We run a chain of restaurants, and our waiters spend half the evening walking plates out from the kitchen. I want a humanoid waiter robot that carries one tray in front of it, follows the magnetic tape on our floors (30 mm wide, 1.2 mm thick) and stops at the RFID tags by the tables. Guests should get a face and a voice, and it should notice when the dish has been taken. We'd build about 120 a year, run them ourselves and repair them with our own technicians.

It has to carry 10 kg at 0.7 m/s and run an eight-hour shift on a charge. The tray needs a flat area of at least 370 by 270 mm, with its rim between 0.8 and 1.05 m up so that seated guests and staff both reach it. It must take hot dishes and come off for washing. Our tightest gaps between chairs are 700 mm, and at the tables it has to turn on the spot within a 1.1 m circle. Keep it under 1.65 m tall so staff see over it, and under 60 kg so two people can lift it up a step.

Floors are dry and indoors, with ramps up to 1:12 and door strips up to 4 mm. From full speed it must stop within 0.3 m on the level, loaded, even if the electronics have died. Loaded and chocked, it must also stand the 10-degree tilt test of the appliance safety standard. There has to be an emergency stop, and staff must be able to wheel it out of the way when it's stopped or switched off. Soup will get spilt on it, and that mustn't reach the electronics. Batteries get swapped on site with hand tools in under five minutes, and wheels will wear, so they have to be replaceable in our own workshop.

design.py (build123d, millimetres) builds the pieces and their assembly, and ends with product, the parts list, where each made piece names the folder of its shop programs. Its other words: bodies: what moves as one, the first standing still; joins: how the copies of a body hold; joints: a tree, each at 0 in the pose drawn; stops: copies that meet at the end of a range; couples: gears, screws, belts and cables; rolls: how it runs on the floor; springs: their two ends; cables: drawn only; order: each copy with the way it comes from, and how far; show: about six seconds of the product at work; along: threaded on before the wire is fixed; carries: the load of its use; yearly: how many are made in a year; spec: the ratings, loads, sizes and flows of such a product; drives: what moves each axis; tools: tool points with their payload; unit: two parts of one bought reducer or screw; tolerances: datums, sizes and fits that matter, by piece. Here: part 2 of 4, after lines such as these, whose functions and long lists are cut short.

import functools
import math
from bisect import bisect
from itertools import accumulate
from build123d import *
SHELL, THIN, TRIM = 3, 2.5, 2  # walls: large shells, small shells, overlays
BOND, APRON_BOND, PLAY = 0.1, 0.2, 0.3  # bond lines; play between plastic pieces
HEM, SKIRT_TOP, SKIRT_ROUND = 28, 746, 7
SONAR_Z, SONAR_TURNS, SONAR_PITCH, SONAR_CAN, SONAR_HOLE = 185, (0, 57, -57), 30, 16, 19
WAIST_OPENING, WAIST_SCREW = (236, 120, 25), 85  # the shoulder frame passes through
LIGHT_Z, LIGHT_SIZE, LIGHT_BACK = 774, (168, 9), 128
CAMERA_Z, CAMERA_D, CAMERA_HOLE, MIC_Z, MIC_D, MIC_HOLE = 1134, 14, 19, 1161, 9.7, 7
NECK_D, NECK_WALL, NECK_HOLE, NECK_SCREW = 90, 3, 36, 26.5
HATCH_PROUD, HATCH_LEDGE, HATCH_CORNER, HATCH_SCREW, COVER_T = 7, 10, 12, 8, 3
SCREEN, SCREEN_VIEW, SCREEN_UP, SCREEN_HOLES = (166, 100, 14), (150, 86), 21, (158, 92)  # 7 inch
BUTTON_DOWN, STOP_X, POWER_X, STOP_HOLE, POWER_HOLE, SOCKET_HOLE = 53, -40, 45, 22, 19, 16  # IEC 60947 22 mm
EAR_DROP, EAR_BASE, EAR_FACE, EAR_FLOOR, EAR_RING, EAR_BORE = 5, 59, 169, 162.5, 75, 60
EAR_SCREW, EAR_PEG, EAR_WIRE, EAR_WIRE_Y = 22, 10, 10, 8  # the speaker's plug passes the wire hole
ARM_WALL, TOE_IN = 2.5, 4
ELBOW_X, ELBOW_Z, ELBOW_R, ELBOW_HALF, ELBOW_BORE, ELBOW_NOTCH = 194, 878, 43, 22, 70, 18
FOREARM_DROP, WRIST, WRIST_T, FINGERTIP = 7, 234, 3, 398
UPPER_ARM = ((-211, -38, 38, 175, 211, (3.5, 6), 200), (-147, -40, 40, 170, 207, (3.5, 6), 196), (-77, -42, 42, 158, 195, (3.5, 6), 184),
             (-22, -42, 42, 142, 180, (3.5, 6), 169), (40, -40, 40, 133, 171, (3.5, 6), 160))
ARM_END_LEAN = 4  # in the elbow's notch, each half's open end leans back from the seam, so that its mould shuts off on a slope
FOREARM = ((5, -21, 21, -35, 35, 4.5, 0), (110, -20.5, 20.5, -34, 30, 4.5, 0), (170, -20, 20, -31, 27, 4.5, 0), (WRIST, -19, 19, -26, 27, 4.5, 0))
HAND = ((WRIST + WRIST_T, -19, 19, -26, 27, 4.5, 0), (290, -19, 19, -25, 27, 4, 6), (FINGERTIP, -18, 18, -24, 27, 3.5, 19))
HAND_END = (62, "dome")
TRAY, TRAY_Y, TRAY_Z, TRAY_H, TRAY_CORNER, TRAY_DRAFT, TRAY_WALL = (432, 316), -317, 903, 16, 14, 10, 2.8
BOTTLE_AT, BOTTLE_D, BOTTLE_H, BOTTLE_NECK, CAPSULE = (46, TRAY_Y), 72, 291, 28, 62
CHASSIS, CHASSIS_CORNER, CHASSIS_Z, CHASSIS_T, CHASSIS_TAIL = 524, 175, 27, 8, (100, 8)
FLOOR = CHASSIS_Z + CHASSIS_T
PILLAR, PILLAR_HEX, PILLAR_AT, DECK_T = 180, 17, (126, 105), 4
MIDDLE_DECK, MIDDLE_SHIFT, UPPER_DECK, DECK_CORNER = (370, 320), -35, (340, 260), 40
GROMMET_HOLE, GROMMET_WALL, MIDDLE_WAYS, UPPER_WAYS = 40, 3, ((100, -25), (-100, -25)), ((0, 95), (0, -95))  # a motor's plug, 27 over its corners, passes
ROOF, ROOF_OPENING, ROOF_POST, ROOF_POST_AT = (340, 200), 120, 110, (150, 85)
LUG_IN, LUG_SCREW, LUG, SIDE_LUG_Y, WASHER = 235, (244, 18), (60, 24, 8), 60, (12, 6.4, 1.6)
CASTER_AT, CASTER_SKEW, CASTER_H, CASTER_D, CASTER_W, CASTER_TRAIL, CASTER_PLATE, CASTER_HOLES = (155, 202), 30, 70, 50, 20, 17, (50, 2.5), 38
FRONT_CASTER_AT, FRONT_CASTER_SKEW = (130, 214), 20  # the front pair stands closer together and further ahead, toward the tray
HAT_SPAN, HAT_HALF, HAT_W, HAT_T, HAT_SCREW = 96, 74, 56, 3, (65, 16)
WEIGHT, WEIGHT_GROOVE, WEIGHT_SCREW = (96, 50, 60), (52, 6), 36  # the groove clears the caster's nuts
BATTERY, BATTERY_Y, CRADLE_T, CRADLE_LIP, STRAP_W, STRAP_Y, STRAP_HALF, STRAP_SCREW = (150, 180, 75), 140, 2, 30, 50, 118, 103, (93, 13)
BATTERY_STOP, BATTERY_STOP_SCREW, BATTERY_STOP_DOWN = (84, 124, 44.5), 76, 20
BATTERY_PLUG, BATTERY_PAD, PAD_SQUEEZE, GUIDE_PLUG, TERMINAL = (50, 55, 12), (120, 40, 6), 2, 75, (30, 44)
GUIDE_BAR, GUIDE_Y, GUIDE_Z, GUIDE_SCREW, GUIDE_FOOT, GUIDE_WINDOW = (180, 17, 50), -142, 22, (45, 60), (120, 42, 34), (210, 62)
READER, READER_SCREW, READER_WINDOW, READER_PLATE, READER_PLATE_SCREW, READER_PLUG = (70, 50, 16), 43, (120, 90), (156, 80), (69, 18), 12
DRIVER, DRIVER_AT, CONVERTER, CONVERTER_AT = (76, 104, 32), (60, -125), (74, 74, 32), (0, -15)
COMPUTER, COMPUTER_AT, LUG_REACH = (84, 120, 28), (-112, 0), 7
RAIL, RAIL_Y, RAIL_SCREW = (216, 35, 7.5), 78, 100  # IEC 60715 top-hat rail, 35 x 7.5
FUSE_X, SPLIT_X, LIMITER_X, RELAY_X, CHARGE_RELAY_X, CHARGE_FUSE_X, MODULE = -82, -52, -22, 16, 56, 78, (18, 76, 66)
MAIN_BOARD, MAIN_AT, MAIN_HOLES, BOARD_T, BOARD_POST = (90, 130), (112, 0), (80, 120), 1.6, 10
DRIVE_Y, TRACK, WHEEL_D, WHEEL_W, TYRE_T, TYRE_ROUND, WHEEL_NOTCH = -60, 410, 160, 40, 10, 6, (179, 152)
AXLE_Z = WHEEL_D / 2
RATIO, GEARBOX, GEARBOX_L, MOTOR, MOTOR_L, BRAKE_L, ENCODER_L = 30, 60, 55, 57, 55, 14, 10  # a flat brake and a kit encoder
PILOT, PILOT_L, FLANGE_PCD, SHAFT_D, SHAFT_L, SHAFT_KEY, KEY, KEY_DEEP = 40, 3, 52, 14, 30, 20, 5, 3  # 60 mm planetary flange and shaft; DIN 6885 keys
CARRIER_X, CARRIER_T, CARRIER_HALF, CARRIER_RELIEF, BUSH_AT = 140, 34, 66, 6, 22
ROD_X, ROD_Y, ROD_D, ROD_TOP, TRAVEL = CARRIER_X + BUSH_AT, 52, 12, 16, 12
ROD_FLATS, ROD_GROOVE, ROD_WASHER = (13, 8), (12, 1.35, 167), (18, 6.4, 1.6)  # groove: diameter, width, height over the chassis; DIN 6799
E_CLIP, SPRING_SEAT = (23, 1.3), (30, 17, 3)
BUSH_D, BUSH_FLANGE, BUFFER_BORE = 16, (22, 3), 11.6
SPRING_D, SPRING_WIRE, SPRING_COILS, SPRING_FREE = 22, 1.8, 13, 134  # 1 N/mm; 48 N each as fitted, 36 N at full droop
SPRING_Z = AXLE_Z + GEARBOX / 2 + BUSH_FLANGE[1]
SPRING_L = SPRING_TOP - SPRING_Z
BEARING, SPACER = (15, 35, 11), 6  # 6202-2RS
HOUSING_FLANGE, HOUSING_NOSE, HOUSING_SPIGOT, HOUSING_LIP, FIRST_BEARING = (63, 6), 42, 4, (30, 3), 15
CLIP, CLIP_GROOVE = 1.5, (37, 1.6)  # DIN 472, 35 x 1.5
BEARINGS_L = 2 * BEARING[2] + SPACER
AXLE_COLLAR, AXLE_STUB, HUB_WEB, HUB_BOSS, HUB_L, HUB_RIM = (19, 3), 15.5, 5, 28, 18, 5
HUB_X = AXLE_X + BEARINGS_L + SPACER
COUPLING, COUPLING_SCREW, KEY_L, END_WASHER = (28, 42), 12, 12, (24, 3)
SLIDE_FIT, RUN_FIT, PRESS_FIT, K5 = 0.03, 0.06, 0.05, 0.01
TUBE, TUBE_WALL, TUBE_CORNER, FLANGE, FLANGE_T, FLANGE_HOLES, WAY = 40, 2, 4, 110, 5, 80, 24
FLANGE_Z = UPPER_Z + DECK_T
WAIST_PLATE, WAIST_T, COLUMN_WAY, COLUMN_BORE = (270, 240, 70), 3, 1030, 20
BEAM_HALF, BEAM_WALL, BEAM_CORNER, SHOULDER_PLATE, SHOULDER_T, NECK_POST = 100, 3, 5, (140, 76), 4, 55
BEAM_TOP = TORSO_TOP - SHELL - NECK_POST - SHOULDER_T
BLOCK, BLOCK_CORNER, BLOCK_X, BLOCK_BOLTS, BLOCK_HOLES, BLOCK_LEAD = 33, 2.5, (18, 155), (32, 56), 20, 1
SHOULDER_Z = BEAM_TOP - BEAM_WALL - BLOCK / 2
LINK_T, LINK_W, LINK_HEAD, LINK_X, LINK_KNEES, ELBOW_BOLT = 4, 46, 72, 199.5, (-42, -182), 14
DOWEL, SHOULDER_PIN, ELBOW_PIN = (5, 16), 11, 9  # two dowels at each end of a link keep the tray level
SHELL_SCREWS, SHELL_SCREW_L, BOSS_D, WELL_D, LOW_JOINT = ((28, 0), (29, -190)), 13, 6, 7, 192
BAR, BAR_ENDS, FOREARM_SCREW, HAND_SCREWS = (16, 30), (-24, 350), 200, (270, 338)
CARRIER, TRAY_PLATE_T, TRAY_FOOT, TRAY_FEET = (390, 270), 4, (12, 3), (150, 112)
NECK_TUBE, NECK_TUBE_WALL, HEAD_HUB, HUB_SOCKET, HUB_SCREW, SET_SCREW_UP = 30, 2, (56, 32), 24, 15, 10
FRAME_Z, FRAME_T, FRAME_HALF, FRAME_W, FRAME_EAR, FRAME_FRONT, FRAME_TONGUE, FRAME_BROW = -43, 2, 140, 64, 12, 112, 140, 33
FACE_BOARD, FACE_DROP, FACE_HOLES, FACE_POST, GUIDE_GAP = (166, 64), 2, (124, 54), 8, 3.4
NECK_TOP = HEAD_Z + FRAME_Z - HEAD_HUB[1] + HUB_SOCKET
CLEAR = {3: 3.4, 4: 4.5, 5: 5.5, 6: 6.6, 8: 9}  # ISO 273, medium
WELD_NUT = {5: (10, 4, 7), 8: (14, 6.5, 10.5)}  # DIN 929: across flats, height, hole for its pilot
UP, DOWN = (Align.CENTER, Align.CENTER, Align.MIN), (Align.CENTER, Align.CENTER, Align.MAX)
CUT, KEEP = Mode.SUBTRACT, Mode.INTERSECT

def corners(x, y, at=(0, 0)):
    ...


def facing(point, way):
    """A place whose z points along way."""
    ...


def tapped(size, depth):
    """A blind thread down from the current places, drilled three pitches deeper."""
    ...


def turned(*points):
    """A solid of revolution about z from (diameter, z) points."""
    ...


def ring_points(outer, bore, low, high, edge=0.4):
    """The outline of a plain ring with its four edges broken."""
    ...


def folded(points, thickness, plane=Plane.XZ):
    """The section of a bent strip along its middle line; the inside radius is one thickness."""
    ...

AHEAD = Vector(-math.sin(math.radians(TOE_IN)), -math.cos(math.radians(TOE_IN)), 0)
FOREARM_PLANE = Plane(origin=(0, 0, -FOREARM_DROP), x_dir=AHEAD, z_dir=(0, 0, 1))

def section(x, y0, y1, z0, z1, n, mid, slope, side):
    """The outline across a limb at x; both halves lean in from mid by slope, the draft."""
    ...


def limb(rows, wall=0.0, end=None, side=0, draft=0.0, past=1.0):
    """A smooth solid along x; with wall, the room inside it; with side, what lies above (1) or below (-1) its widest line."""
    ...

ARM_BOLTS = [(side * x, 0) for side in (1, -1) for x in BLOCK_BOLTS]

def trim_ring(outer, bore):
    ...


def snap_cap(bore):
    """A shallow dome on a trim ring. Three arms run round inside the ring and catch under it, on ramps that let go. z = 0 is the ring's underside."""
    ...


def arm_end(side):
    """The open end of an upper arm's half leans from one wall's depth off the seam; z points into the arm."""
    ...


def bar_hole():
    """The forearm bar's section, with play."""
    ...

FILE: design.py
@functools.cache
def make_left_forearm():
    """About the elbow. The bar runs through a bulkhead and the wrist wall; the upper arm stands in the barrel's notch."""
    with BuildPart() as room:
        add(limb(FOREARM, TRIM))
        with Locations((55, 0, 0)):
            Box(THIN, 100, 100, mode=CUT)
        extrude(bar_hole(), amount=WRIST + 5)
        with Locations((FOREARM_SCREW, 0, -BAR[1] / 2)):  # a screw from below holds the shell on the bar
            Cylinder(6.5, 30, align=DOWN, mode=CUT)
            Cylinder(CLEAR[4] / 2, 4 * THIN)
        with Locations((FOREARM_SCREW, 0, -BAR[1] / 2 - THIN)):
            Cylinder(4.5, 30, align=DOWN)
    with BuildPart() as barrel_room:
        Cylinder(ELBOW_R - THIN, 2 * (ELBOW_HALF - THIN), rotation=(0, 90, 0))
        fillet(barrel_room.edges().filter_by(GeomType.CIRCLE), 2)
    with BuildPart() as part:
        Cylinder(ELBOW_R, 2 * ELBOW_HALF, rotation=(0, 90, 0))
        fillet(part.edges().filter_by(GeomType.CIRCLE), 3)
        add(FOREARM_PLANE.location * limb(FOREARM))
        add(barrel_room.part, mode=CUT)
        add(FOREARM_PLANE.location * room.part, mode=CUT)
        with BuildSketch(Plane.XZ):  # the notch's floor follows the upper arm's leaning end
            outer, knee = UPPER_ARM[0][4] - ELBOW_X + 1, arm_end(-1).origin.Z - ELBOW_X
            rise = (knee + ELBOW_R) * math.tan(math.radians(ARM_END_LEAN))
            Polygon((knee, ELBOW_NOTCH), (outer, ELBOW_NOTCH), (outer, 2 * ELBOW_R), (-ELBOW_R, 2 * ELBOW_R), (-ELBOW_R, ELBOW_NOTCH + rise), align=None)
        extrude(amount=UPPER_ARM[0][2] + 1, both=True, mode=CUT)
        with Locations(facing((ELBOW_HALF - 5, 0, 0), (1, 0, 0))):
            Cylinder(ELBOW_BORE / 2 + 2, 10, align=UP, mode=CUT)  # the elbow's bolts are reached here
    return part.part


def make_right_forearm():
    with BuildPart() as part:
        add(make_left_forearm())
        mirror(about=Plane.YZ, mode=Mode.REPLACE)
    return part.part


def make_elbow_ring():
    return trim_ring(2 * ELBOW_R, ELBOW_BORE)


def make_elbow_cap():
    return snap_cap(ELBOW_BORE)


def make_wrist_ring():
    """Spaces the hand from the forearm, on the bar."""
    with BuildPart() as part:
        extrude(Face(section(*FOREARM[-1], 0, 0)), amount=WRIST_T, dir=(1, 0, 0))
        extrude(bar_hole(), amount=FINGERTIP, mode=CUT)
    return part.part


HAND_TOP = TRAY_Z - TRAY_PLATE_T - ELBOW_Z + FOREARM_DROP


def make_hand():
    """Two posts stand on the bar and carry the tray plate."""
    with BuildPart() as part:
        add(limb(HAND, 0.0, HAND_END))
        add(limb(HAND, TRIM, HAND_END, past=-THIN), mode=CUT)
        extrude(bar_hole(), amount=WRIST + WRIST_T + 5, mode=CUT)
        with Locations(*[(x, 0, BAR[1] / 2) for x in HAND_SCREWS]):
            Cylinder(5.5, HAND_TOP - BAR[1] / 2, align=UP)
            Cylinder(CLEAR[4] / 2, 20, align=UP, mode=CUT)
    return part.part


@functools.cache
def tray_body(inset, extra=0):
    """The tray's outside (0), or its inside (one wall), carried on above the rim by extra."""
    spread = math.tan(math.radians(TRAY_DRAFT))
    less = (TRAY_H - inset) * spread + inset / math.cos(math.radians(TRAY_DRAFT))
    with BuildPart() as part:
        with BuildSketch(Plane.XY.offset(inset)):
            RectangleRounded(TRAY[0] - 2 * less, TRAY[1] - 2 * less, TRAY_CORNER - less)
        extrude(amount=TRAY_H - inset + extra, taper=-TRAY_DRAFT)
        fillet(part.faces().sort_by(Axis.Z)[0].edges(), 5 - inset)
    return part.part


def make_tray():
    with BuildPart() as part:
        add(tray_body(0))
        add(tray_body(TRAY_WALL, 5), mode=CUT)
    return part.part


def make_wine_bottle():
    r, neck = BOTTLE_D / 2, BOTTLE_NECK / 2
    with BuildPart() as part:
        with BuildSketch(Plane.XZ):
            with BuildLine():
                Polyline((0, 20), (r - 10, 0), (r - 3, 0), (r, 3), (r, 175))
                Spline((r, 175), (neck, 228), tangents=((0, 1), (0, 1)))
                Polyline((neck, 228), (neck, BOTTLE_H - 1), (0, BOTTLE_H - 1), (0, 20))
            make_face()
        revolve(axis=Axis.Z)
    return part.part


def make_bottle_capsule():
    with BuildPart() as part:
        Cylinder(BOTTLE_NECK / 2 + 0.8, CAPSULE, align=DOWN)
        with Locations((0, 0, -1)):
            Cylinder(BOTTLE_NECK / 2, CAPSULE, align=DOWN, mode=CUT)
    return part.part


# ---------------------------------------------------------------- Chassis and decks (z = 0 is a plate's underside)

PILLARS = corners(*PILLAR_AT)
RODS = corners(ROD_X, ROD_Y, (0, DRIVE_Y))
CASTERS = corners(*FRONT_CASTER_AT)[:2] + corners(*CASTER_AT)[2:]
BRIDGES = [Pos(x, y) * Rot(0, 0, math.copysign(FRONT_CASTER_SKEW if y < 0 else CASTER_SKEW, -x * y) + 180 * (y < 0)) for x, y in CASTERS]  # y points out of the chassis
HAT_SCREWS = [tuple((bridge * Pos(p)).position)[:2] for bridge in BRIDGES for p in corners(*HAT_SCREW)]
CASTER_SCREWS = corners(CASTER_HOLES / 2, CASTER_HOLES / 2)
WEIGHT_SCREWS = [(-WEIGHT_SCREW, 0), (WEIGHT_SCREW, 0)]
LUG_SCREWS = [*corners(*LUG_SCREW, (0, SIDE_LUG_Y)), *corners(*LUG_SCREW[::-1])[:2]]
STRAP_SCREWS = corners(*STRAP_SCREW, (0, STRAP_Y))
BATTERY_BACK = BATTERY_Y + BATTERY[1] / 2
GUIDE_FACE = GUIDE_Y - GUIDE_BAR[1] / 2
GUIDE_FOOT_SCREWS = [(x, GUIDE_FACE - GUIDE_FOOT[2]) for x in (-25, 25)]
READER_SCREWS, READER_PLATE_SCREWS = [(x, 0) for x in (-READER_SCREW, READER_SCREW)], corners(*READER_PLATE_SCREW)
CHASSIS_TAPS = {6: HAT_SCREWS + LUG_SCREWS + STRAP_SCREWS, 4: GUIDE_FOOT_SCREWS + READER_PLATE_SCREWS}


def lug_screws(size, at):
    """Where the two lugs of a bought box are screwed down."""
    return [(at[0], at[1] + way * (size[1] / 2 + LUG_REACH)) for way in (-1, 1)]


DRIVERS = [(side * DRIVER_AT[0], DRIVER_AT[1]) for side in (1, -1)]
MIDDLE_LUGS = [p for size, at in ((DRIVER, DRIVERS[0]), (DRIVER, DRIVERS[1]), (CONVERTER, CONVERTER_AT)) for p in lug_screws(size, at)]
RAIL_SCREWS = [(x, RAIL_Y) for x in (-RAIL_SCREW, RAIL_SCREW)]
BOARD_POSTS = corners(MAIN_HOLES[0] / 2, MAIN_HOLES[1] / 2, MAIN_AT)
FLANGE_BOLTS = corners(FLANGE_HOLES / 2, FLANGE_HOLES / 2)
MIDDLE_TAPS = {4: MIDDLE_LUGS + RAIL_SCREWS}
COMPUTER_LUGS, ROOF_POSTS = lug_screws(COMPUTER, COMPUTER_AT), corners(*ROOF_POST_AT)
UPPER_TAPS = {4: COMPUTER_LUGS + ROOF_POSTS, 3: BOARD_POSTS}


def holes(places, d):
    with Locations(places):
        Circle(d / 2, mode=CUT)


def make_chassis():
    with BuildPart() as part:
        with BuildSketch() as plan:
            RectangleRounded(CHASSIS, CHASSIS, CHASSIS_CORNER)
            with Locations((0, CHASSIS / 2)):
                RectangleRounded(CHASSIS_TAIL[0], 2 * CHASSIS_TAIL[1], 4)  # takes the bumper's knocks
            with Locations(*[bridge * Pos(0, HAT_SPAN / 2) for bridge in BRIDGES]):
                SlotCenterToCenter(HAT_SPAN, HAT_SPAN, rotation=90, mode=CUT)
            outer = [v for v in plan.vertices() if abs(v.X) > CHASSIS / 2 - CHASSIS_CORNER + 1]
            fillet([v for v in outer if any(HAT_SPAN / 2 + 1 < math.dist((v.X, v.Y), p) < HAT_HALF for p in CASTERS)], 3)
            with Locations((0, DRIVE_Y)), GridLocations(2 * WHEEL_NOTCH[0] + 100, 0, 2, 1):
                RectangleRounded(100, WHEEL_NOTCH[1], 10, mode=CUT)  # open to the side: with the plinth off, a wheel pulls off its axle
            fillet([v for v in plan.vertices() if abs(v.X) > TRACK / 2 and abs(abs(v.Y - DRIVE_Y) - WHEEL_NOTCH[1] / 2) < 0.01], 3)
            with Locations((0, GUIDE_Y)):
                SlotOverall(*GUIDE_WINDOW, mode=CUT)
            RectangleRounded(*READER_WINDOW, 10, mode=CUT)
            holes(PILLARS, CLEAR[8])
            holes(RODS, ROD_D)  # reamed; they space the guide rods
            for size, places in CHASSIS_TAPS.items():
                holes(places, size)
        extrude(amount=CHASSIS_T)
    return part.part


def make_middle_deck():
    with BuildPart() as part:
        with BuildSketch():
            with Locations((0, MIDDLE_SHIFT)):
                RectangleRounded(*MIDDLE_DECK, DECK_CORNER)
            holes(PILLARS, CLEAR[8])
            holes(RODS, CLEAR[6])
            holes(list(MIDDLE_WAYS), GROMMET_HOLE)
            holes(MIDDLE_TAPS[4], 4)
        extrude(amount=DECK_T)
    return part.part


def make_upper_deck():
    with BuildPart() as part:
        with BuildSketch():
            RectangleRounded(*UPPER_DECK, DECK_CORNER)
            holes(PILLARS, CLEAR[8])
            holes(FLANGE_BOLTS, WELD_NUT[8][2])
            holes(list(UPPER_WAYS), GROMMET_HOLE)
            for size, places in UPPER_TAPS.items():
                holes(places, size)
        extrude(amount=DECK_T)
    return part.part


def make_reader_plate():
    """Plastic; it carries the tag reader in the middle of its window in the chassis."""
    with BuildPart() as part:
        with BuildSketch():
            RectangleRounded(*READER_PLATE, 10)
            holes(READER_SCREWS + READER_PLATE_SCREWS, CLEAR[4])
            holes([(0, 0)], READER_PLUG + 6)
        extrude(amount=COVER_T)
    return part.part


def make_drip_cover():
    """A roof over the main board and the computer. The column's flange and the looms pass through its middle."""
    with BuildPart() as part:
        with BuildSketch():
            RectangleRounded(*ROOF, 20)
            RectangleRounded(ROOF_OPENING, ROOF_OPENING, 10, mode=CUT)
            holes(ROOF_POSTS, CLEAR[5])
        extrude(amount=COVER_T)
    return part.part


PILLAR_THREAD, ROD_THREAD = 18, 16


def make_pillar():
    with BuildPart() as part:
        with BuildSketch():
            RegularPolygon(PILLAR_HEX / 2, 6, major_radius=False)
        extrude(amount=PILLAR)
        with Locations((0, 0, PILLAR), Rot(180, 0, 0)):
            tapped(8, PILLAR_THREAD)
    return part.part


def top_hat(half, span, high, t):
    """The middle line of a top hat, span wide and high tall inside, which stands on z = 0."""
    wall = span / 2 + t / 2
    return ((-half, t / 2), (-wall, t / 2), (-wall, high + t / 2), (wall, high + t / 2), (wall, t / 2), (half, t / 2))


STRAP_HIGH = BATTERY[2] + BATTERY_PAD[2] - PAD_SQUEEZE
HAT_LINE = top_hat(HAT_HALF, HAT_SPAN, CASTER_H - FLOOR, HAT_T)
STRAP_LINE = top_hat(STRAP_HALF, BATTERY[0] + 1, STRAP_HIGH, CRADLE_T)
CRADLE_HALF = BATTERY[1] / 2 + CRADLE_T + CRADLE_T / 2
CRADLE_LINE = ((-CRADLE_HALF, CRADLE_LIP), (-CRADLE_HALF, CRADLE_T / 2), (BATTERY[1] / 2 - 1, CRADLE_T / 2))
STOP_LINE = top_hat(*BATTERY_STOP, CRADLE_T)
BATTERY_STOP_SCREWS = [(-BATTERY_STOP_SCREW, 0), (BATTERY_STOP_SCREW, 0)]
GUIDE_LINE = ((CRADLE_T / 2, GUIDE_SCREW[1] - FLOOR + 14), (CRADLE_T / 2, CRADLE_T / 2), (GUIDE_FOOT[1], CRADLE_T / 2))


def make_caster_bridge():
    """Spans a caster's notch in the chassis, and carries the caster under its crown."""
    with BuildPart() as part:
        extrude(folded(HAT_LINE, HAT_T), amount=HAT_W / 2, both=True)
        with Locations(corners(*HAT_SCREW) + WEIGHT_SCREWS):  # all four bridges are alike; only the rear ones carry weights
            Hole(CLEAR[6] / 2)
        with Locations(CASTER_SCREWS):
            Hole(WELD_NUT[5][2] / 2)
    return part.part


def make_caster_weight():
    """Stands on a rear caster's bridge, astride the nuts, and keeps the rear casters down; z = 0 is its underside."""
    with BuildPart() as part:
        Box(*WEIGHT, align=UP)
        chamfer(part.edges(), 1)
        Box(WEIGHT_GROOVE[0], WEIGHT[1], WEIGHT_GROOVE[1], align=UP, mode=CUT)
        with Locations(*[facing((x, y, 0), (0, 0, -1)) for x, y in WEIGHT_SCREWS]):
            tapped(6, 10)
    return part.part


def make_battery_cradle():
    with BuildPart() as part:
        extrude(folded(CRADLE_LINE, CRADLE_T, Plane.YZ), amount=BATTERY[0] / 2, both=True)
        with Locations((0, STRAP_Y - BATTERY_Y)):
            Box(2 * STRAP_HALF, STRAP_W, CRADLE_T, align=UP)
            with Locations(corners(*STRAP_SCREW)):
                Hole(CLEAR[6] / 2)
    return part.part


def make_battery_strap():
    with BuildPart() as part:
        extrude(folded(STRAP_LINE, CRADLE_T), amount=STRAP_W / 2, both=True)
        with Locations(corners(*STRAP_SCREW)):
            Hole(CLEAR[6] / 2)
    return part.part


def make_battery_stop():
    """Screwed inside the battery door; its padded crown keeps the battery in the cradle, and comes away with the door."""
    with BuildPart() as part:
        extrude(folded(STOP_LINE, CRADLE_T), amount=BATTERY_PAD[1] / 2, both=True)
        with Locations(BATTERY_STOP_SCREWS):
            Hole(CLINCH_HOLE / 2)
    return part.part


GUIDE_SLOT = (11, CLEAR[4])


def make_guide_bracket():
    """Non-magnetic; its slots, whose screws face the front, set the guide sensor's height over the tape."""
    with BuildPart() as part:
        extrude(folded(GUIDE_LINE, CRADLE_T, Plane.YZ), amount=GUIDE_FOOT[0] / 2, both=True)
        with Locations([(x, GUIDE_FOOT[2]) for x, _ in GUIDE_FOOT_SCREWS]):
            Hole(CLEAR[4] / 2)
        with BuildSketch(Plane.XZ):
            with Locations((0, GUIDE_SCREW[1] - FLOOR)), GridLocations(2 * GUIDE_SCREW[0], 0, 2, 1):
                SlotOverall(*GUIDE_SLOT, rotation=90)
        extrude(amount=-CRADLE_T, mode=CUT)
    return part.part


# ---------------------------------------------------------------- Wheel drive (z is the axle, outward)

GEARBOX_SCREWS = corners(FLANGE_PCD / 8**0.5, FLANGE_PCD / 8**0.5)
CARRIER_EAR = GEARBOX / 2 - CARRIER_RELIEF
BUSH_L = GEARBOX / 2 + CARRIER_EAR
BUFFER_H = AXLE_Z - CARRIER_EAR - TRAVEL - FLOOR


def carrier_outline():
    half, step = GEARBOX / 2, GEARBOX / 2 + CARRIER_RELIEF
    with BuildSketch() as sketch:
        Polygon((-half, -half), (half, -half), (step, -CARRIER_EAR), (CARRIER_HALF, -CARRIER_EAR), (CARRIER_HALF, half),
                (-CARRIER_HALF, half), (-CARRIER_HALF, -CARRIER_EAR), (-step, -CARRIER_EAR), align=None)
        fillet([v for v in sketch.vertices() if abs(v.X) < CARRIER_HALF], 7)
        fillet([v for v in sketch.vertices() if abs(v.X) == CARRIER_HALF], 3)
    return sketch.sketch


def make_drive_carrier():
    """Slides on two rods. One bore centres the gearbox on one side and the bearing housing on the other."""
    with BuildPart() as part:
        extrude(carrier_outline(), amount=CARRIER_T)
        Hole(PILOT / 2)
        chamfer(part.edges().filter_by(GeomType.CIRCLE).filter_by(lambda e: e.radius == PILOT / 2), 0.4)
        with Locations(GEARBOX_SCREWS):
            Hole(CLEAR[5] / 2)
        with Locations(*[facing((x, 0, BUSH_AT), (0, 1, 0)) for x in (-ROD_Y, ROD_Y)]):
            Hole(BUSH_D / 2)
    return part.part


BUSH_OUTSIDE = ((BUSH_D - 1, -BUSH_L), (BUSH_D + PRESS_FIT, 1 - BUSH_L), (BUSH_D + PRESS_FIT, 0), (BUSH_FLANGE[0], 0), (BUSH_FLANGE[0], BUSH_FLANGE[1]))


def make_guide_bush():
    return turned((ROD_D, -BUSH_L), *BUSH_OUTSIDE, (ROD_D, BUSH_FLANGE[1]))


ROD_STOP = SPRING_Z + TRAVEL - FLOOR
ROD_OUTSIDE = ((ROD_D - 2, -CHASSIS_T), (ROD_D - RUN_FIT, 1 - CHASSIS_T), (ROD_D - RUN_FIT, ROD_STOP), (ROD_TOP, ROD_STOP), (ROD_TOP, PILLAR - 1), (ROD_TOP - 2, PILLAR))


def make_guide_rod():
    """The thin end stands in the chassis and guides the carrier up to the shoulder. The thick end carries the spring under a clip, and has spanner flats."""
    groove_d, groove_w, groove_z = ROD_GROOVE
    with BuildPart() as part:
        add(turned((0, -CHASSIS_T), *ROD_OUTSIDE, (0, PILLAR)))
        with Locations((0, 0, groove_z)):
            add(tube(ROD_TOP + 1, groove_d, groove_w), mode=CUT)
        with Locations((0, 0, PILLAR)), GridLocations(0, ROD_FLATS[0] + ROD_TOP, 1, 2):
            Box(ROD_TOP, ROD_TOP, ROD_FLATS[1], align=DOWN, mode=CUT)
        with Locations((0, 0, PILLAR), Pos(0, 0, -CHASSIS_T) * Rot(180, 0, 0)):
            tapped(6, ROD_THREAD)
    return part.part


def tube(outer, bore, length):
    with BuildPart() as part:
        Cylinder(outer / 2, length, align=UP)
        Hole(bore / 2)
    return part.part


def make_spring():
    return tube(SPRING_D, SPRING_D - 2 * SPRING_WIRE, SPRING_L)


def make_buffer():
    """The lower stop; it grips its rod."""
    return tube(BUSH_FLANGE[0], BUFFER_BORE, BUFFER_H)


HOUSING_SEAT = FIRST_BEARING + BEARINGS_L
HOUSING_L = HOUSING_SEAT + HOUSING_LIP[1]
HOUSING_OUTSIDE = ((PILOT - 1, -HOUSING_SPIGOT), (PILOT - SLIDE_FIT, 0.5 - HOUSING_SPIGOT), (PILOT - SLIDE_FIT, 0), (HOUSING_FLANGE[0], 0),
                   HOUSING_FLANGE, (HOUSING_NOSE, HOUSING_FLANGE[1]), (HOUSING_NOSE, HOUSING_L - 1), (HOUSING_NOSE - 2, HOUSING_L))
HOUSING_INSIDE = ((BEARING[1] + 1, -HOUSING_SPIGOT), (BEARING[1], 0.5 - HOUSING_SPIGOT), (BEARING[1], HOUSING_SEAT), (HOUSING_LIP[0], HOUSING_SEAT), (HOUSING_LIP[0], HOUSING_L))
GROOVE_Z = FIRST_BEARING - CLIP_GROOVE[1]


def make_bearing_housing():
    with BuildPart() as part:
        add(turned(*HOUSING_OUTSIDE, *HOUSING_INSIDE[::-1]))
        with Locations((0, 0, GROOVE_Z)):
            Cylinder(CLIP_GROOVE[0] / 2, CLIP_GROOVE[1], align=UP, mode=CUT)
        with Locations(GEARBOX_SCREWS):
            Hole(CLEAR[5] / 2)
    return part.part


INNER_SPACER, OUTER_SPACER = (20, BEARING[0] + 0.2), (BEARING[1] - 0.2, HOUSING_LIP[0])


def make_inner_spacer():
    return tube(*INNER_SPACER, SPACER)


def make_outer_spacer():
    return tube(*OUTER_SPACER, SPACER)


AXLE_IN, AXLE_OUT = -AXLE_COLLAR[1] - AXLE_STUB, BEARINGS_L + SPACER + HUB_L - 0.5
AXLE_OUTSIDE = ((SHAFT_D - 1, AXLE_IN), (SHAFT_D - SLIDE_FIT, AXLE_IN + 0.5), (SHAFT_D - SLIDE_FIT, -AXLE_COLLAR[1]), (AXLE_COLLAR[0], -AXLE_COLLAR[1]),
                (AXLE_COLLAR[0], 0), (BEARING[0] + K5, 0), (BEARING[0] + K5, BEARINGS_L + 1), (BEARING[0] - SLIDE_FIT, BEARINGS_L + 2),
                (BEARING[0] - SLIDE_FIT, AXLE_OUT - 0.5), (BEARING[0] - 1, AXLE_OUT))
KEYS = ((SHAFT_D, AXLE_IN + KEY_L / 2 + 2), (BEARING[0], AXLE_OUT - HUB_L / 2))  # shaft, middle of the key
AXLE_THREAD = 14


def make_axle():
    """z = 0 is the shoulder for the inner bearing."""
    with BuildPart() as part:
        add(turned((0, AXLE_IN), *AXLE_OUTSIDE, (0, AXLE_OUT)))
        with Locations((0, 0, AXLE_OUT)):
            tapped(5, AXLE_THREAD)
        for d, z in KEYS:
            with BuildSketch(Plane.YZ.offset(d / 2 - KEY_DEEP)):
                with Locations((0, z)):
                    SlotOverall(KEY_L, KEY, rotation=90)
            extrude(amount=KEY, mode=CUT)
    return part.part


def make_key(length=KEY_L):
    with BuildPart() as part:
        with BuildSketch(Plane.YZ):
            SlotOverall(length, KEY, rotation=90)
        extrude(amount=KEY)
    return part.part


def keyway_to(bore):
    return bore / 2 + 2.3  # DIN 6885


def keyway(bore, length):
    Box(keyway_to(bore), KEY, length, align=(Align.MIN, Align.CENTER, Align.MIN), mode=CUT)


def make_coupling():
    """Set on the gearbox's shaft; the axle slides in it."""
    with BuildPart() as part:
        add(turned(*ring_points(COUPLING[0], SHAFT_D, 0, COUPLING[1])))
        keyway(SHAFT_D, COUPLING[1])
        with Locations(facing((0, 0, COUPLING_SCREW), (0, 1, 0))):
            Cylinder(5 / 2, COUPLING[0], align=UP, mode=CUT)
    return part.part


HUB_D = WHEEL_D - 2 * TYRE_T - BOND
HUB_BACK = TRACK / 2 - WHEEL_W / 2 - HUB_X
HUB_OUTSIDE = ((HUB_D - 2, HUB_BACK), (HUB_D, HUB_BACK + 1), (HUB_D, HUB_WEB - 1), (HUB_D - 2, HUB_WEB), (HUB_BOSS, HUB_WEB), (HUB_BOSS, HUB_L - 1), (HUB_BOSS - 2, HUB_L))
HUB_ROOM = WHEEL_D - 2 * (TYRE_T + HUB_RIM)


def make_wheel_hub():
    """A drum that reaches back over the bearings."""
    with BuildPart() as part:
        add(turned((BEARING[0], 0), (HUB_ROOM, 0), (HUB_ROOM, HUB_BACK), *HUB_OUTSIDE, (BEARING[0], HUB_L)))
        keyway(BEARING[0], HUB_L)
    return part.part


def make_tyre():
    with BuildPart() as part:
        Cylinder(WHEEL_D / 2, WHEEL_W)
        fillet(part.edges().filter_by(GeomType.CIRCLE), TYRE_ROUND)
        Hole(WHEEL_D / 2 - TYRE_T)
    return part.part


def make_end_washer():
    return tube(END_WASHER[0], CLEAR[5], END_WASHER[1])


# ---------------------------------------------------------------- Column, arm frames, head frame

COLUMN_FOOT = FLANGE_Z + FLANGE_T
COLUMN_L = BEAM_TOP - TUBE - COLUMN_FOOT
WAIST_Z = SKIRT_TOP - SHELL - WAIST_T
WAIST_SCREWS, NECK_SCREWS = corners(WAIST_SCREW, WAIST_SCREW), corners(NECK_SCREW, NECK_SCREW)


def box_section(wall, corner, plane=Plane.XY):
    with BuildSketch(plane) as sketch:
        RectangleRounded(TUBE, TUBE, corner)
        RectangleRounded(TUBE - 2 * wall, TUBE - 2 * wall, corner - wall, mode=CUT)
    return sketch.sketch


def make_column_flange():
    with BuildPart() as part:
        with BuildSketch():
            RectangleRounded(FLANGE, FLANGE, 10)
            holes(FLANGE_BOLTS, CLEAR[8])
            holes([(0, 0)], WAY)
        extrude(amount=FLANGE_T)
    return part.part


def make_column():
    with BuildPart() as part:
        extrude(box_section(TUBE_WALL, TUBE_CORNER), amount=COLUMN_L)
        with Locations(facing((0, 0, COLUMN_WAY - COLUMN_FOOT), (0, -1, 0))):
            Cylinder(WAY / 2, TUBE, align=UP, mode=CUT)  # the head's leads, whose plugs are 16 over the corners at most, go in here
    return part.part


def make_waist_plate():
    with BuildPart() as part:
        with BuildSketch():
            RectangleRounded(*WAIST_PLATE)
            RectangleRounded(TUBE + 0.2, TUBE + 0.2, TUBE_CORNER, mode=CUT)
            with GridLocations(160, 0, 2, 1):
                RectangleRounded(60, 100, 20, mode=CUT)
            with GridLocations(0, 116, 1, 2):
                RectangleRounded(56, 56, 12, mode=CUT)  # the looms run up outside the column, with their plugs on
            holes(WAIST_SCREWS, WELD_NUT[5][2])
        extrude(amount=WAIST_T)
    return part.part


def make_shoulder_beam():
    """z = 0 is its top."""
    with BuildPart() as part:
        extrude(box_section(BEAM_WALL, BEAM_CORNER, Plane.YZ.shift_origin((0, 0, -TUBE / 2))), amount=BEAM_HALF, both=True)
        Hole(WAY / 2)
        with Locations(ARM_BOLTS):
            Cylinder(CLEAR[8] / 2, 4 * BEAM_WALL, mode=CUT)
    return part.part


def make_shoulder_plate():
    with BuildPart() as part:
        with BuildSketch():
            RectangleRounded(*SHOULDER_PLATE, 10)
            holes([(0, 0)], NECK_TUBE + 0.2)
            holes(ARM_BOLTS, CLEAR[8])
            holes(NECK_SCREWS, 4)
        extrude(amount=SHOULDER_T)
    return part.part


SET_SCREW_Z = NECK_TOP - HUB_SOCKET + SET_SCREW_UP


def make_neck_tube():
    with BuildPart() as part:
        add(tube(NECK_TUBE, NECK_TUBE - 2 * NECK_TUBE_WALL, NECK_TOP - BEAM_TOP))
        with Locations(facing((0, 0, SET_SCREW_Z - BEAM_TOP), (0, 1, 0))):
            Cylinder(CLEAR[6] / 2, NECK_TUBE, align=UP, mode=CUT)  # a screw in this hole keeps the head straight
    return part.part


BLOCK_THREAD, BLOCK_END_THREAD = 16, 14
BLOCK_SCREWS = corners(BLOCK_HOLES / 2, BLOCK_HOLES / 2)
BLOCK_PINS, PIN_DEEP = [(-SHOULDER_PIN, 0), (SHOULDER_PIN, 0)], 15


def make_shoulder_block():
    """Plugs into the shoulder beam, led in by its chamfer; x is up, z outward."""
    with BuildPart() as part:
        with BuildSketch(Plane.XY.offset(BLOCK_X[0])):
            RectangleRounded(BLOCK, BLOCK, BLOCK_CORNER)
        extrude(amount=BLOCK_X[1] - BLOCK_X[0])
        chamfer(part.faces().sort_by(Axis.Z)[0].edges(), BLOCK_LEAD)
        with Locations(*[facing((BLOCK / 2, 0, z), (1, 0, 0)) for z in BLOCK_BOLTS]):
            tapped(8, BLOCK_THREAD)
        with Locations((0, 0, BLOCK_X[1])):
            with Locations(BLOCK_SCREWS):
                tapped(6, BLOCK_END_THREAD)
            with Locations(BLOCK_PINS):
                Cylinder(DOWEL[0] / 2, PIN_DEEP, align=DOWN, mode=CUT)
    return part.part


LINK_FOOT = ELBOW_Z - FOREARM_DROP - SHOULDER_Z
LINK_LINE = ((LINK_HEAD / 2, BLOCK_X[1] + LINK_T / 2), (LINK_KNEES[0], BLOCK_X[1] + LINK_T / 2),
             (LINK_KNEES[1], LINK_X + LINK_T / 2), (LINK_FOOT - LINK_W / 2, LINK_X + LINK_T / 2))
LINK_PINS = [*((x, y, BLOCK_X[1] + LINK_T) for x, y in BLOCK_PINS), *((LINK_FOOT + x, 0, LINK_X + LINK_T) for x in (-ELBOW_PIN, ELBOW_PIN))]


def link_outline(foot):
    """An upper arm's frame seen from the side, with its elbow bolts at x = foot."""
    with BuildSketch() as sketch:
        Circle(LINK_HEAD / 2 - 1)
        SlotCenterPoint((foot / 2, 0), (0, 0), LINK_W)
        fillet([v for v in sketch.vertices() if abs(abs(v.Y) - LINK_W / 2) < 0.01 and v.X > -LINK_HEAD], 8)
        holes(BLOCK_SCREWS, CLEAR[6])
        holes([(0, y) for y in (-SHELL_SCREWS[0][0], SHELL_SCREWS[0][0])], CLEAR[4])
        holes([(foot, -ELBOW_BOLT), (foot, ELBOW_BOLT)], CLEAR[8])
    return sketch.sketch


def bent_link():
    with BuildPart() as part:
        extrude(folded(LINK_LINE, LINK_T), amount=LINK_HEAD / 2, both=True)
        extrude(link_outline(LINK_FOOT), amount=2 * LINK_X, mode=KEEP)
    return part.part


def make_arm_link():
    """Cranked from the shoulder block out to the elbow. Its dowel holes are reamed together with block and bar in one jig, so both arms come out alike."""
    with BuildPart() as part:
        add(bent_link())
        with Locations(LINK_PINS):
            Hole(DOWEL[0] / 2)
    return part.part


# The lap on the bar's outer side lies square to the elbow's axis, so that the forearm toes in.
LAP = Plane(origin=(0, (LINK_X - ELBOW_X) / math.cos(math.radians(TOE_IN)), 0), x_dir=(math.cos(math.radians(TOE_IN)), math.sin(math.radians(TOE_IN)), 0),
            z_dir=(-math.sin(math.radians(TOE_IN)), math.cos(math.radians(TOE_IN)), 0))
LAP_MIDDLE = -(LINK_X - ELBOW_X) * math.tan(math.radians(TOE_IN))
LAP_BOLTS = [LAP.from_local_coords((LAP_MIDDLE + x, 0, 0)) for x in (-ELBOW_BOLT, ELBOW_BOLT)]
LAP_PINS = [LAP.from_local_coords((LAP_MIDDLE, y, 0)) for y in (-ELBOW_PIN, ELBOW_PIN)]


def make_forearm_bar():
    """The right one is the left one turned over."""
    with BuildPart() as part:
        with Locations((BAR_ENDS[0], 0, 0)):
            Box(BAR_ENDS[1] - BAR_ENDS[0], *BAR, align=(Align.MIN, Align.CENTER, Align.CENTER))
        split(bisect_by=LAP, keep=Keep.BOTTOM)
        for d, points in ((8, LAP_BOLTS), (DOWEL[0], LAP_PINS)):
            with Locations(*[facing(p, LAP.z_dir) for p in points]):
                Cylinder(d / 2, 3 * BAR[0], mode=CUT)
        with Locations([(x, 0) for x in (FOREARM_SCREW, *HAND_SCREWS)]):
            Cylinder(4 / 2, 2 * BAR[1], mode=CUT)
    return part.part


def on_hand(x, side):
    """A point of a hand's middle line, seen from above."""
    return side * (ELBOW_X + x * AHEAD.X), x * AHEAD.Y


PLATE_SCREWS = [(p[0], p[1] - TRAY_Y) for p in (on_hand(x, side) for side in (1, -1) for x in HAND_SCREWS)]
PLATE_SINK, PLATE_WINDOW = 9, (100, 170, 20)


def tray_plate_outline():
    with BuildSketch() as sketch:
        RectangleRounded(*CARRIER, 20)
        with GridLocations(PLATE_WINDOW[0] + 50, 0, 2, 1):
            RectangleRounded(*PLATE_WINDOW, mode=CUT)
        holes(corners(*TRAY_FEET), TRAY_FOOT[0] + 1)
    return sketch.sketch


def make_tray_plate():
    """Ties the two hands together; the tray's feet drop into its holes."""
    with BuildPart() as part:
        extrude(tray_plate_outline(), amount=TRAY_PLATE_T)
        with Locations([(x, y, TRAY_PLATE_T) for x, y in PLATE_SCREWS]):
            CounterSinkHole(CLEAR[4] / 2, PLATE_SINK / 2, counter_sink_angle=90)
    return part.part


HEAD_HUB_BORE, HEAD_HUB_THREAD = NECK_TUBE + 0.2, 10
HEAD_SCREWS = corners(HUB_SCREW, HUB_SCREW)
SET_SCREW_WAYS = ((0, 1, 0), (1, 0, 0))

def make_head_hub():
    """Sits on the neck tube. One set screw enters the tube's hole, the other clamps it."""
    d, h = HEAD_HUB
    with BuildPart() as part:
        add(turned((HEAD_HUB_BORE + 2, 0), (d - 1, 0), (d, 0.5), (d, h), (WAY, h), (WAY, HUB_SOCKET), (HEAD_HUB_BORE, HUB_SOCKET), (HEAD_HUB_BORE, 1)))
        with Locations([(x, y, h) for x, y in HEAD_SCREWS]):
            tapped(4, HEAD_HUB_THREAD)
        with Locations(*[facing((0, 0, SET_SCREW_UP), way) for way in SET_SCREW_WAYS]):
            Cylinder(6 / 2, d, align=UP, mode=CUT)
    return part.part


FRAME_MID = FRAME_Z + FRAME_T / 2
FRAME_EARS = ((FRAME_T / 2 - FRAME_HALF, FRAME_EAR), (FRAME_T / 2 - FRAME_HALF, FRAME_MID), (FRAME_HALF - FRAME_T / 2, FRAME_MID), (FRAME_HALF - FRAME_T / 2, FRAME_EAR))
FRAME_FACE = ((FRAME_T / 2 - FRAME_FRONT, FRAME_BROW), (FRAME_T / 2 - FRAME_FRONT, FRAME_MID), (0, FRAME_MID))
FACE_POSTS = corners(FACE_HOLES[0] / 2, FACE_HOLES[1] / 2, (0, -FACE_DROP))
CLINCH_HOLE, POST_HOLE, FRAME_WAY, FACE_PLUG, PLUG_WINDOW = 5.4, 4.2, 25, (0, 20), (26, 16)


def make_head_frame():
    """Two flanges carry the ears, which pin the head shells; a third carries the face board."""
    with BuildPart() as part:
        extrude(folded(FRAME_EARS, FRAME_T), amount=FRAME_W / 2, both=True)
        extrude(folded(FRAME_FACE, FRAME_T, Plane.YZ), amount=FRAME_TONGUE / 2, both=True)
        Hole(WAY / 2)
        with Locations(HEAD_SCREWS):
            Hole(CLEAR[4] / 2)
        with BuildSketch(Plane.YZ):
            with Locations((0, -EAR_DROP)):
                Circle(FRAME_WAY / 2)
                with GridLocations(2 * EAR_SCREW, 0, 2, 1):
                    Circle(CLINCH_HOLE / 2)
        extrude(amount=FRAME_HALF, both=True, mode=CUT)
        with BuildSketch(Plane.XZ):
            with Locations(FACE_POSTS):
                Circle(POST_HOLE / 2)
            with Locations((FACE_PLUG[0], FACE_PLUG[1] - FACE_DROP)):
                RectangleRounded(*PLUG_WINDOW, 3)
        extrude(amount=FRAME_FRONT, mode=CUT)
    return part.part


def bare_board(size, pitch, corner):
    with BuildPart() as part:
        with BuildSketch():
            RectangleRounded(*size, corner)
            holes(corners(pitch[0] / 2, pitch[1] / 2), 3.2)
        extrude(amount=BOARD_T)
    return part.part


MAIN_CORNER, FACE_CORNER = 3, 12


def make_main_board():
    return bare_board(MAIN_BOARD, MAIN_HOLES, MAIN_CORNER)


def make_face_board():
    return bare_board(FACE_BOARD, FACE_HOLES, FACE_CORNER)


# ---------------------------------------------------------------- Bought units, to catalogue sizes

MOTOR_FACE = -GEARBOX_L
MOTOR_BACK = MOTOR_FACE - MOTOR_L
BRAKE_BACK = MOTOR_BACK - BRAKE_L
ROTOR = (28, 36)
GEARBOX_THREAD, PLANETS = 12, 36


def make_gearbox():
    """Two planetary stages in a ring housing; z = 0 is the flange."""
    with BuildPart() as part:
        with BuildSketch():
            RectangleRounded(GEARBOX, GEARBOX, 6)
        extrude(amount=-16)
        with BuildSketch(Plane.XY.offset(MOTOR_FACE)):
            RectangleRounded(GEARBOX, GEARBOX, 6)
        extrude(amount=8)
        Cylinder(GEARBOX / 2 - 1, GEARBOX_L, align=DOWN)
        Cylinder(PILOT / 2 - SLIDE_FIT / 2, PILOT_L, align=UP)
        add(turned((0, PILOT_L), (17.1, PILOT_L), (17.1, -20), (44, -20), (44, 8 + MOTOR_FACE), (12, 8 + MOTOR_FACE), (12, MOTOR_FACE), (0, MOTOR_FACE)), mode=CUT)
        with Locations(GEARBOX_SCREWS):
            Cylinder(5 / 2, GEARBOX_THREAD, align=DOWN, mode=CUT)
    return part.part


def make_gearbox_output():
    """Planet carrier and keyed shaft."""
    with BuildPart() as part:
        add(turned((0, SHAFT_L), (SHAFT_D - SLIDE_FIT, SHAFT_L), (SHAFT_D - SLIDE_FIT, PILOT_L), (17, PILOT_L), (17, -20.1), (42, -20.1), (42, -PLANETS), (0, -PLANETS)))
        with Locations((SHAFT_D / 2 - KEY_DEEP, 0, SHAFT_L - SHAFT_KEY / 2 - 2)):
            add(make_key(SHAFT_KEY))
    return part.part


def make_motor_stator():
    with BuildPart() as part:
        with BuildSketch(Plane.XY.offset(MOTOR_FACE)) as plan:
            Rectangle(MOTOR, MOTOR)
            chamfer(plan.vertices(), 7)
        extrude(amount=-MOTOR_L)
        with Locations((0, 0, MOTOR_FACE - MOTOR_L / 2)):
            Cylinder(ROTOR[0] / 2 + 0.5, ROTOR[1] + 0.4, mode=CUT)
            Cylinder(4.05, MOTOR_L, mode=CUT)
            with Locations((0, MOTOR / 2, 0)):
                Box(16, 10, 22, align=(Align.CENTER, Align.MIN, Align.CENTER))  # keyed socket: phases and Hall sensors
    return part.part


def make_motor_rotor():
    """Magnets on a shaft that carries the sun pinion in front and the encoder's disc behind."""
    with BuildPart() as part:
        with Locations((0, 0, MOTOR_FACE - MOTOR_L / 2)):
            Cylinder(ROTOR[0] / 2, ROTOR[1])
        with Locations((0, 0, -PLANETS - 0.2)):
            Cylinder(4, 5 - PLANETS - BRAKE_BACK, align=DOWN)
            Cylinder(5.5, 8, align=DOWN)
        with Locations((0, 0, BRAKE_BACK - 4)):
            Cylinder(15, 1, align=DOWN)
    return part.part


def make_motor_brake():
    """Shut by its springs, opened by its coil."""
    with BuildPart() as part:
        with Locations((0, 0, MOTOR_BACK)):
            Cylinder(25, BRAKE_L, align=DOWN)
            Cylinder(4.05, BRAKE_L, align=DOWN, mode=CUT)
            with Locations((0, 22, -BRAKE_L / 2)):
                Box(8, 10, 6, align=(Align.CENTER, Align.MIN, Align.CENTER))
    return part.part


def make_motor_encoder():
    with BuildPart() as part:
        with Locations((0, 0, BRAKE_BACK)):
            Cylinder(25, ENCODER_L, align=DOWN)
            Cylinder(20, ENCODER_L - 3, align=DOWN, mode=CUT)
            with Locations((0, 22, -ENCODER_L / 2)):
                Box(12, 10, 8, align=(Align.CENTER, Align.MIN, Align.CENTER))
    return part.part


def make_bearing_inner():
    return tube(21.4, BEARING[0], BEARING[2])


def make_bearing_outer():
    return tube(BEARING[1], 21.5, BEARING[2])


def make_circlip():
    with BuildPart() as part:
        add(tube(CLIP_GROOVE[0], 30.4, CLIP))
        Box(CLIP_GROOVE[0], 10, CLIP, align=(Align.MIN, Align.CENTER, Align.MIN), mode=CUT)
    return part.part


def make_spring_clip():
    """Open toward +x."""
    with BuildPart() as part:
        add(tube(E_CLIP[0], ROD_GROOVE[0], E_CLIP[1]))
        Box(E_CLIP[0], 0.86 * ROD_GROOVE[0], E_CLIP[1], align=(Align.MIN, Align.CENTER, Align.MIN), mode=CUT)
    return part.part


def make_dowel():
    d, length = DOWEL
    return turned((0, 0), (d - 0.6, 0), (d, 0.8), (d, length - 0.8), (d - 0.6, length), (0, length))


CASTER_CROWN = CASTER_H - 9


def make_caster_plate():
    """z = 0 is the floor."""
    with BuildPart() as part:
        with BuildSketch(Plane.XY.offset(CASTER_H)):
            RectangleRounded(CASTER_PLATE[0], CASTER_PLATE[0], 5)
            holes(CASTER_SCREWS, CLEAR[5])
        extrude(amount=-CASTER_PLATE[1])
        add(turned((0, CASTER_H - 1), (36, CASTER_H - 1), (36, CASTER_CROWN + 0.1), (10, CASTER_CROWN + 0.1), (10, CASTER_CROWN - 3.1),
                   (16, CASTER_CROWN - 3.1), (16, CASTER_CROWN - 5), (0, CASTER_CROWN - 5)))
    return part.part


def make_caster_fork():
    inside = CASTER_W / 2 + 2
    with BuildPart() as part:
        with BuildSketch(Plane.YZ.offset(inside)):
            with BuildLine():
                Polyline((CASTER_TRAIL + 7, CASTER_D / 2), (14, CASTER_CROWN), (-14, CASTER_CROWN), (-8, 42), (CASTER_TRAIL - 7, CASTER_D / 2))
                ThreePointArc((CASTER_TRAIL - 7, CASTER_D / 2), (CASTER_TRAIL, CASTER_D / 2 - 7), (CASTER_TRAIL + 7, CASTER_D / 2))
            make_face()
        extrude(amount=2)
        mirror(about=Plane.YZ)
        with Locations((0, 0, CASTER_CROWN)):
            Cylinder(20, 3, align=DOWN)
            Cylinder(5.05, 3, align=DOWN, mode=CUT)
        with Locations((0, CASTER_TRAIL, CASTER_D / 2)):
            Cylinder(3, 2 * inside + 2, rotation=(0, 90, 0))
    return part.part


def make_caster_wheel():
    with BuildPart() as part:
        Cylinder(CASTER_D / 2, CASTER_W)
        fillet(part.edges().filter_by(GeomType.CIRCLE), 4)
        Cylinder(7, CASTER_W + 3.6)
        Hole(3.05)
    return part.part


def make_battery():
    across, up, proud = BATTERY_PLUG
    with BuildPart() as part:
        Box(*BATTERY, align=UP)
        fillet(part.edges().filter_by(Axis.Y), 4)
        with Locations(*[(x, (BATTERY[1] + proud) / 2, up) for x in (-across, across)]):
            Box(16, proud, 9)  # XT60 sockets: load and charge
        with Locations((0, BATTERY[1] / 2 + 10, up)):
            Box(60, 20, 8)  # handle
        with Locations((0, BATTERY[1] / 2 + 7.5, up)):
            Box(50, 15, 8, mode=CUT)
    return part.part


def make_battery_pad():
    with BuildPart() as part:
        Box(*BATTERY_PAD, align=DOWN)
    return part.part


def electronics(size, fins):
    """A box on two lugs, with cooling fins on top and a row of keyed sockets along each side."""
    with BuildPart() as part:
        Box(*size, align=UP)
        Box(size[0] - 20, size[1] + 4 * LUG_REACH, 2, align=UP)
        with Locations(lug_screws(size, (0, 0))):
            Hole(CLEAR[4] / 2)
        with Locations((0, 0, size[2])):
            with GridLocations(6, 0, fins, 1):
                Box(3.5, size[1], 8, align=DOWN, mode=CUT)
            with GridLocations(size[0] - 14, size[1] / 3.5, 2, 3):
                Box(9, size[1] / 5, 8, align=UP)
    return part.part


def make_servo_driver():
    return electronics(DRIVER, 7)


def make_converter():
    return electronics(CONVERTER, 7)


def make_computer():
    return electronics(COMPUTER, 9)


def make_din_rail():
    length, wide, high = RAIL
    with BuildPart() as part:
        Box(length, 27, high, align=UP)
        with Locations((0, 0, high)):
            Box(length, wide, 1, align=DOWN)
        with Locations((0, 0, 1)):
            Box(length, 25, high, align=UP, mode=CUT)
        with GridLocations(2 * RAIL_SCREW, 0, 2, 1):
            Hole(CLEAR[4] / 2)
    return part.part


def rail_module(units):
    """A DIN 43880 housing, whose spring foot grips the rail; z = 0 is the rail's top."""
    wide, long, high = units * MODULE[0] - 0.5, *MODULE[1:]
    with BuildPart() as part:
        with Locations((0, 0, -3)):
            Box(wide, long, TERMINAL[1] + 3, align=UP)
            Box(wide, 45, high, align=UP)
        Box(wide, RAIL[1], 1, align=DOWN, mode=CUT)
        Box(wide, RAIL[1] - 3, 3, align=DOWN, mode=CUT)
        with Locations((0, 0, high - 3)):
            Box(wide - 6, 10, 7, align=UP)
    return part.part


def make_guide_sensor():
    """z = 0 is its sensing face, y = 0 its back."""
    with BuildPart() as part:
        Box(*GUIDE_BAR, align=(Align.CENTER, Align.MAX, Align.MIN))
        with Locations(*[facing((x, 0, GUIDE_SCREW[1] - GUIDE_Z), (0, 1, 0)) for x in (-GUIDE_SCREW[0], GUIDE_SCREW[0])]):
            Cylinder(4 / 2, 10, align=DOWN, mode=CUT)
        with Locations((GUIDE_PLUG, -GUIDE_BAR[1] / 2, GUIDE_BAR[2])):
            Cylinder(6, 10, align=UP)
    return part.part


def make_tag_reader():
    """z = 0 is the top of its flange."""
    with BuildPart() as part:
        with BuildSketch():
            RectangleRounded(*READER[:2], 4)
        extrude(amount=-READER[2])
        Box(2 * READER_SCREW + 14, READER[1], 3, align=DOWN)
        with GridLocations(2 * READER_SCREW, 0, 2, 1):
            Hole(CLEAR[4] / 2)
        Cylinder(READER_PLUG / 2, 10, align=UP)
    return part.part


def make_sonar():
    """Transmitter and receiver on a potted board; z = 0 is the skin."""
    with BuildPart() as part:
        with Locations((0, 0, -9)):
            Box(50, 22, 9, align=DOWN)
            with GridLocations(SONAR_PITCH, 0, 2, 1):
                Cylinder(SONAR_CAN / 2, 8.5, align=UP)
            with Locations((0, 0, -9)):
                Box(12, 6, 6, align=DOWN)
    return part.part


CAMERA_L, SPEAKER_PLUG = 34, (4.5, 6, 5)


def make_camera():
    """z = 0 is the rim of its fisheye lens, which takes in the whole tray."""
    with BuildPart() as part:
        with BuildSketch(Plane.XZ):
            with BuildLine():
                Polyline((0, 3), (0, -CAMERA_L), (CAMERA_D / 2, -CAMERA_L), (CAMERA_D / 2, 0))
                TangentArc((0, 3), (CAMERA_D / 2, 0), tangent=(1, 0))
            make_face()
        revolve(axis=Axis.Z)
    return part.part


def make_microphone():
    return turned((0, 0), (MIC_D, 0), (MIC_D, -5), (0, -5))


def make_speaker():
    with BuildPart() as part:
        add(turned((0, 0), (28, 0), (28, 5), (25, 5), (8, 3), (0, 3.5)))
        with Locations((-EAR_WIRE_Y, 0, 0)):
            Box(*SPEAKER_PLUG, align=DOWN)  # keyed socket, JST PH
    return part.part


def make_light_strip():
    with BuildPart() as part:
        Box(LIGHT_SIZE[0] - 18, 10, 2, align=DOWN)
    return part.part


def make_screen():
    """z = 0 is its front, which lies behind the panel."""
    with BuildPart() as part:
        Box(*SCREEN, align=DOWN)
        with GridLocations(*SCREEN_HOLES, 2, 2):
            Cylinder(3 / 2, 8, align=DOWN, mode=CUT)
        with Locations((0, -10, -SCREEN[2])):
            Box(30, 12, 8, align=DOWN)
    return part.part


def panel_part(d, head, depth):
    """A threaded barrel under its head; z = 0 is the panel's face."""
    return turned((0, -depth), (d - 3, -depth), (d - 3, -14), (d, -14), (d, 0), *head)


STOP_L, POWER_L, SOCKET_L, SWITCH_L = 42, 30, 20, 36


def make_stop_button():
    return panel_part(STOP_HOLE, ((30, 0), (30, 9), (20, 9), (20, 14), (40, 14), (40, 21), (30, 26), (0, 28)), STOP_L)


def make_rotary_switch():
    with BuildPart() as part:
        add(panel_part(STOP_HOLE, ((30, 0), (30, 5), (26, 7), (0, 7)), SWITCH_L))
        Box(7, 26, 20, align=UP)
    return part.part


def make_power_button():
    return panel_part(POWER_HOLE, ((22, 0), (22, 1), (20, 2), (15, 2), (15, 1.5), (0, 1.5)), POWER_L)


def make_charge_socket():
    return panel_part(SOCKET_HOLE, ((19, 0), (19, 2), (16, 2), (16, 7), (13, 7), (13, 0), (0, 0)), SOCKET_L)


def make_socket_cap():
    """z = 0 is the socket's mouth."""
    return turned((0, 0), (SOCKET_HOLE - 0.3, 0), (SOCKET_HOLE - 0.3, -4.5), (20, -4.5), (20, 1), (18, 2), (0, 2))


def hexagon(flats, high, bore):
    with BuildPart() as part:
        with BuildSketch():
            RegularPolygon(flats / 2, 6, major_radius=False, rotation=30)
            Circle(bore / 2, mode=CUT)
        extrude(amount=high)
    return part.part


def weld_nut(size):
    """z = 0 is the face that is welded on."""
    flats, high, hole = WELD_NUT[size]
    with BuildPart() as part:
        add(hexagon(flats, high, size))
        Cylinder(hole / 2 - 0.1, 0.8, align=DOWN)
        Hole(size / 2)
    return part.part


def standoff(size, flats, length):
    """A hexagon spacer with a stud below z = 0 and a thread in its top."""
    with BuildPart() as part:
        with BuildSketch():
            RegularPolygon(flats / 2, 6, major_radius=False)
        extrude(amount=length)
        Cylinder(size / 2, 2 * size, align=DOWN)
        with Locations((0, 0, length)):
            Cylinder(size / 2, 2.5 * size, align=DOWN, mode=CUT)
    return part.part


def grommet(hole, bore, wall):
    return turned((bore, -3), (hole - 1, -3), (hole + 1.6, 0), (hole, 0), (hole, wall), (hole + 6, wall), (hole + 6, wall + 2), (bore, wall + 2))


def make_grommet():
    return grommet(GROMMET_HOLE, GROMMET_HOLE - 2 * GROMMET_WALL, DECK_T)


def make_column_grommet():
    return grommet(WAY, COLUMN_BORE, TUBE_WALL)


def make_tray_foot():
    return turned((0, 0), (TRAY_FOOT[0], 0), (TRAY_FOOT[0] - 2, -TRAY_FOOT[1]), (0, -TRAY_FOOT[1]))


def make_clinch_nut():
    return turned((4, -0.9), (CLINCH_HOLE, -0.9), (CLINCH_HOLE, 0), (7.9, 0), (7.9, 2), (4, 2))


HEADS = {"ISO4762": {4: (7, 4), 5: (8.5, 5), 6: (10, 6), 8: (13, 8)}, "ISO7380": {3: (5.7, 1.65), 4: (7.6, 2.2), 5: (9.5, 2.75), 6: (10.5, 3.3), 8: (14, 4.4)}}
SOCKETS = {3: 2, 4: 2.5, 5: 3, 6: 4, 8: 5}


@functools.cache
def screw(name):
    """A catalogue screw by its name; z = 0 is the face that bears on the work."""
    kind, size = name.split()
    d, length = (float(v) for v in size.lstrip("M").split("x"))
    shank = ((0, -length), (d - 0.8, -length), (d, 0.4 - length))
    if kind == "TAPPING":
        return turned((0, -length), (0.6, -length), (d, 2.3 - length), (d, 0), (5.5, 0), (5.5, 1.4), (3.6, 2.4), (0, 2.4))
    if kind == "ROD":
        return turned(*shank, (d, 0), (0, 0))
    if kind in HEADS:
        wide, high = HEADS[kind][d]
        head = ((d, 0), (wide, 0), *(((wide, 0.9 * high), (0.9 * wide, high)) if kind == "ISO4762" else ((wide, 0.15 * high), (0.8 * wide, 0.65 * high), (0.5 * wide, high))))
    else:
        high, head = 0, ((d, -0.62 * d), (2.24 * d, 0)) if kind == "ISO10642" else ((d, 0),)
    with BuildPart() as part:
        add(turned(*shank, *head, (0, high)))
        with BuildSketch(Plane.XY.offset(high)):
            RegularPolygon(SOCKETS[d] * (0.37 if kind == "ISO4026" else 0.5), 6, major_radius=False)
        extrude(amount=-0.35 * d, mode=CUT)
    return part.part


# ---------------------------------------------------------------- Places

def copies(piece, places):
    return [place * piece for place in places]


def on_level(points, z, turn=0):
    return [Pos(x, y, z) * Rot(turn, 0, 0) for x, y in points]
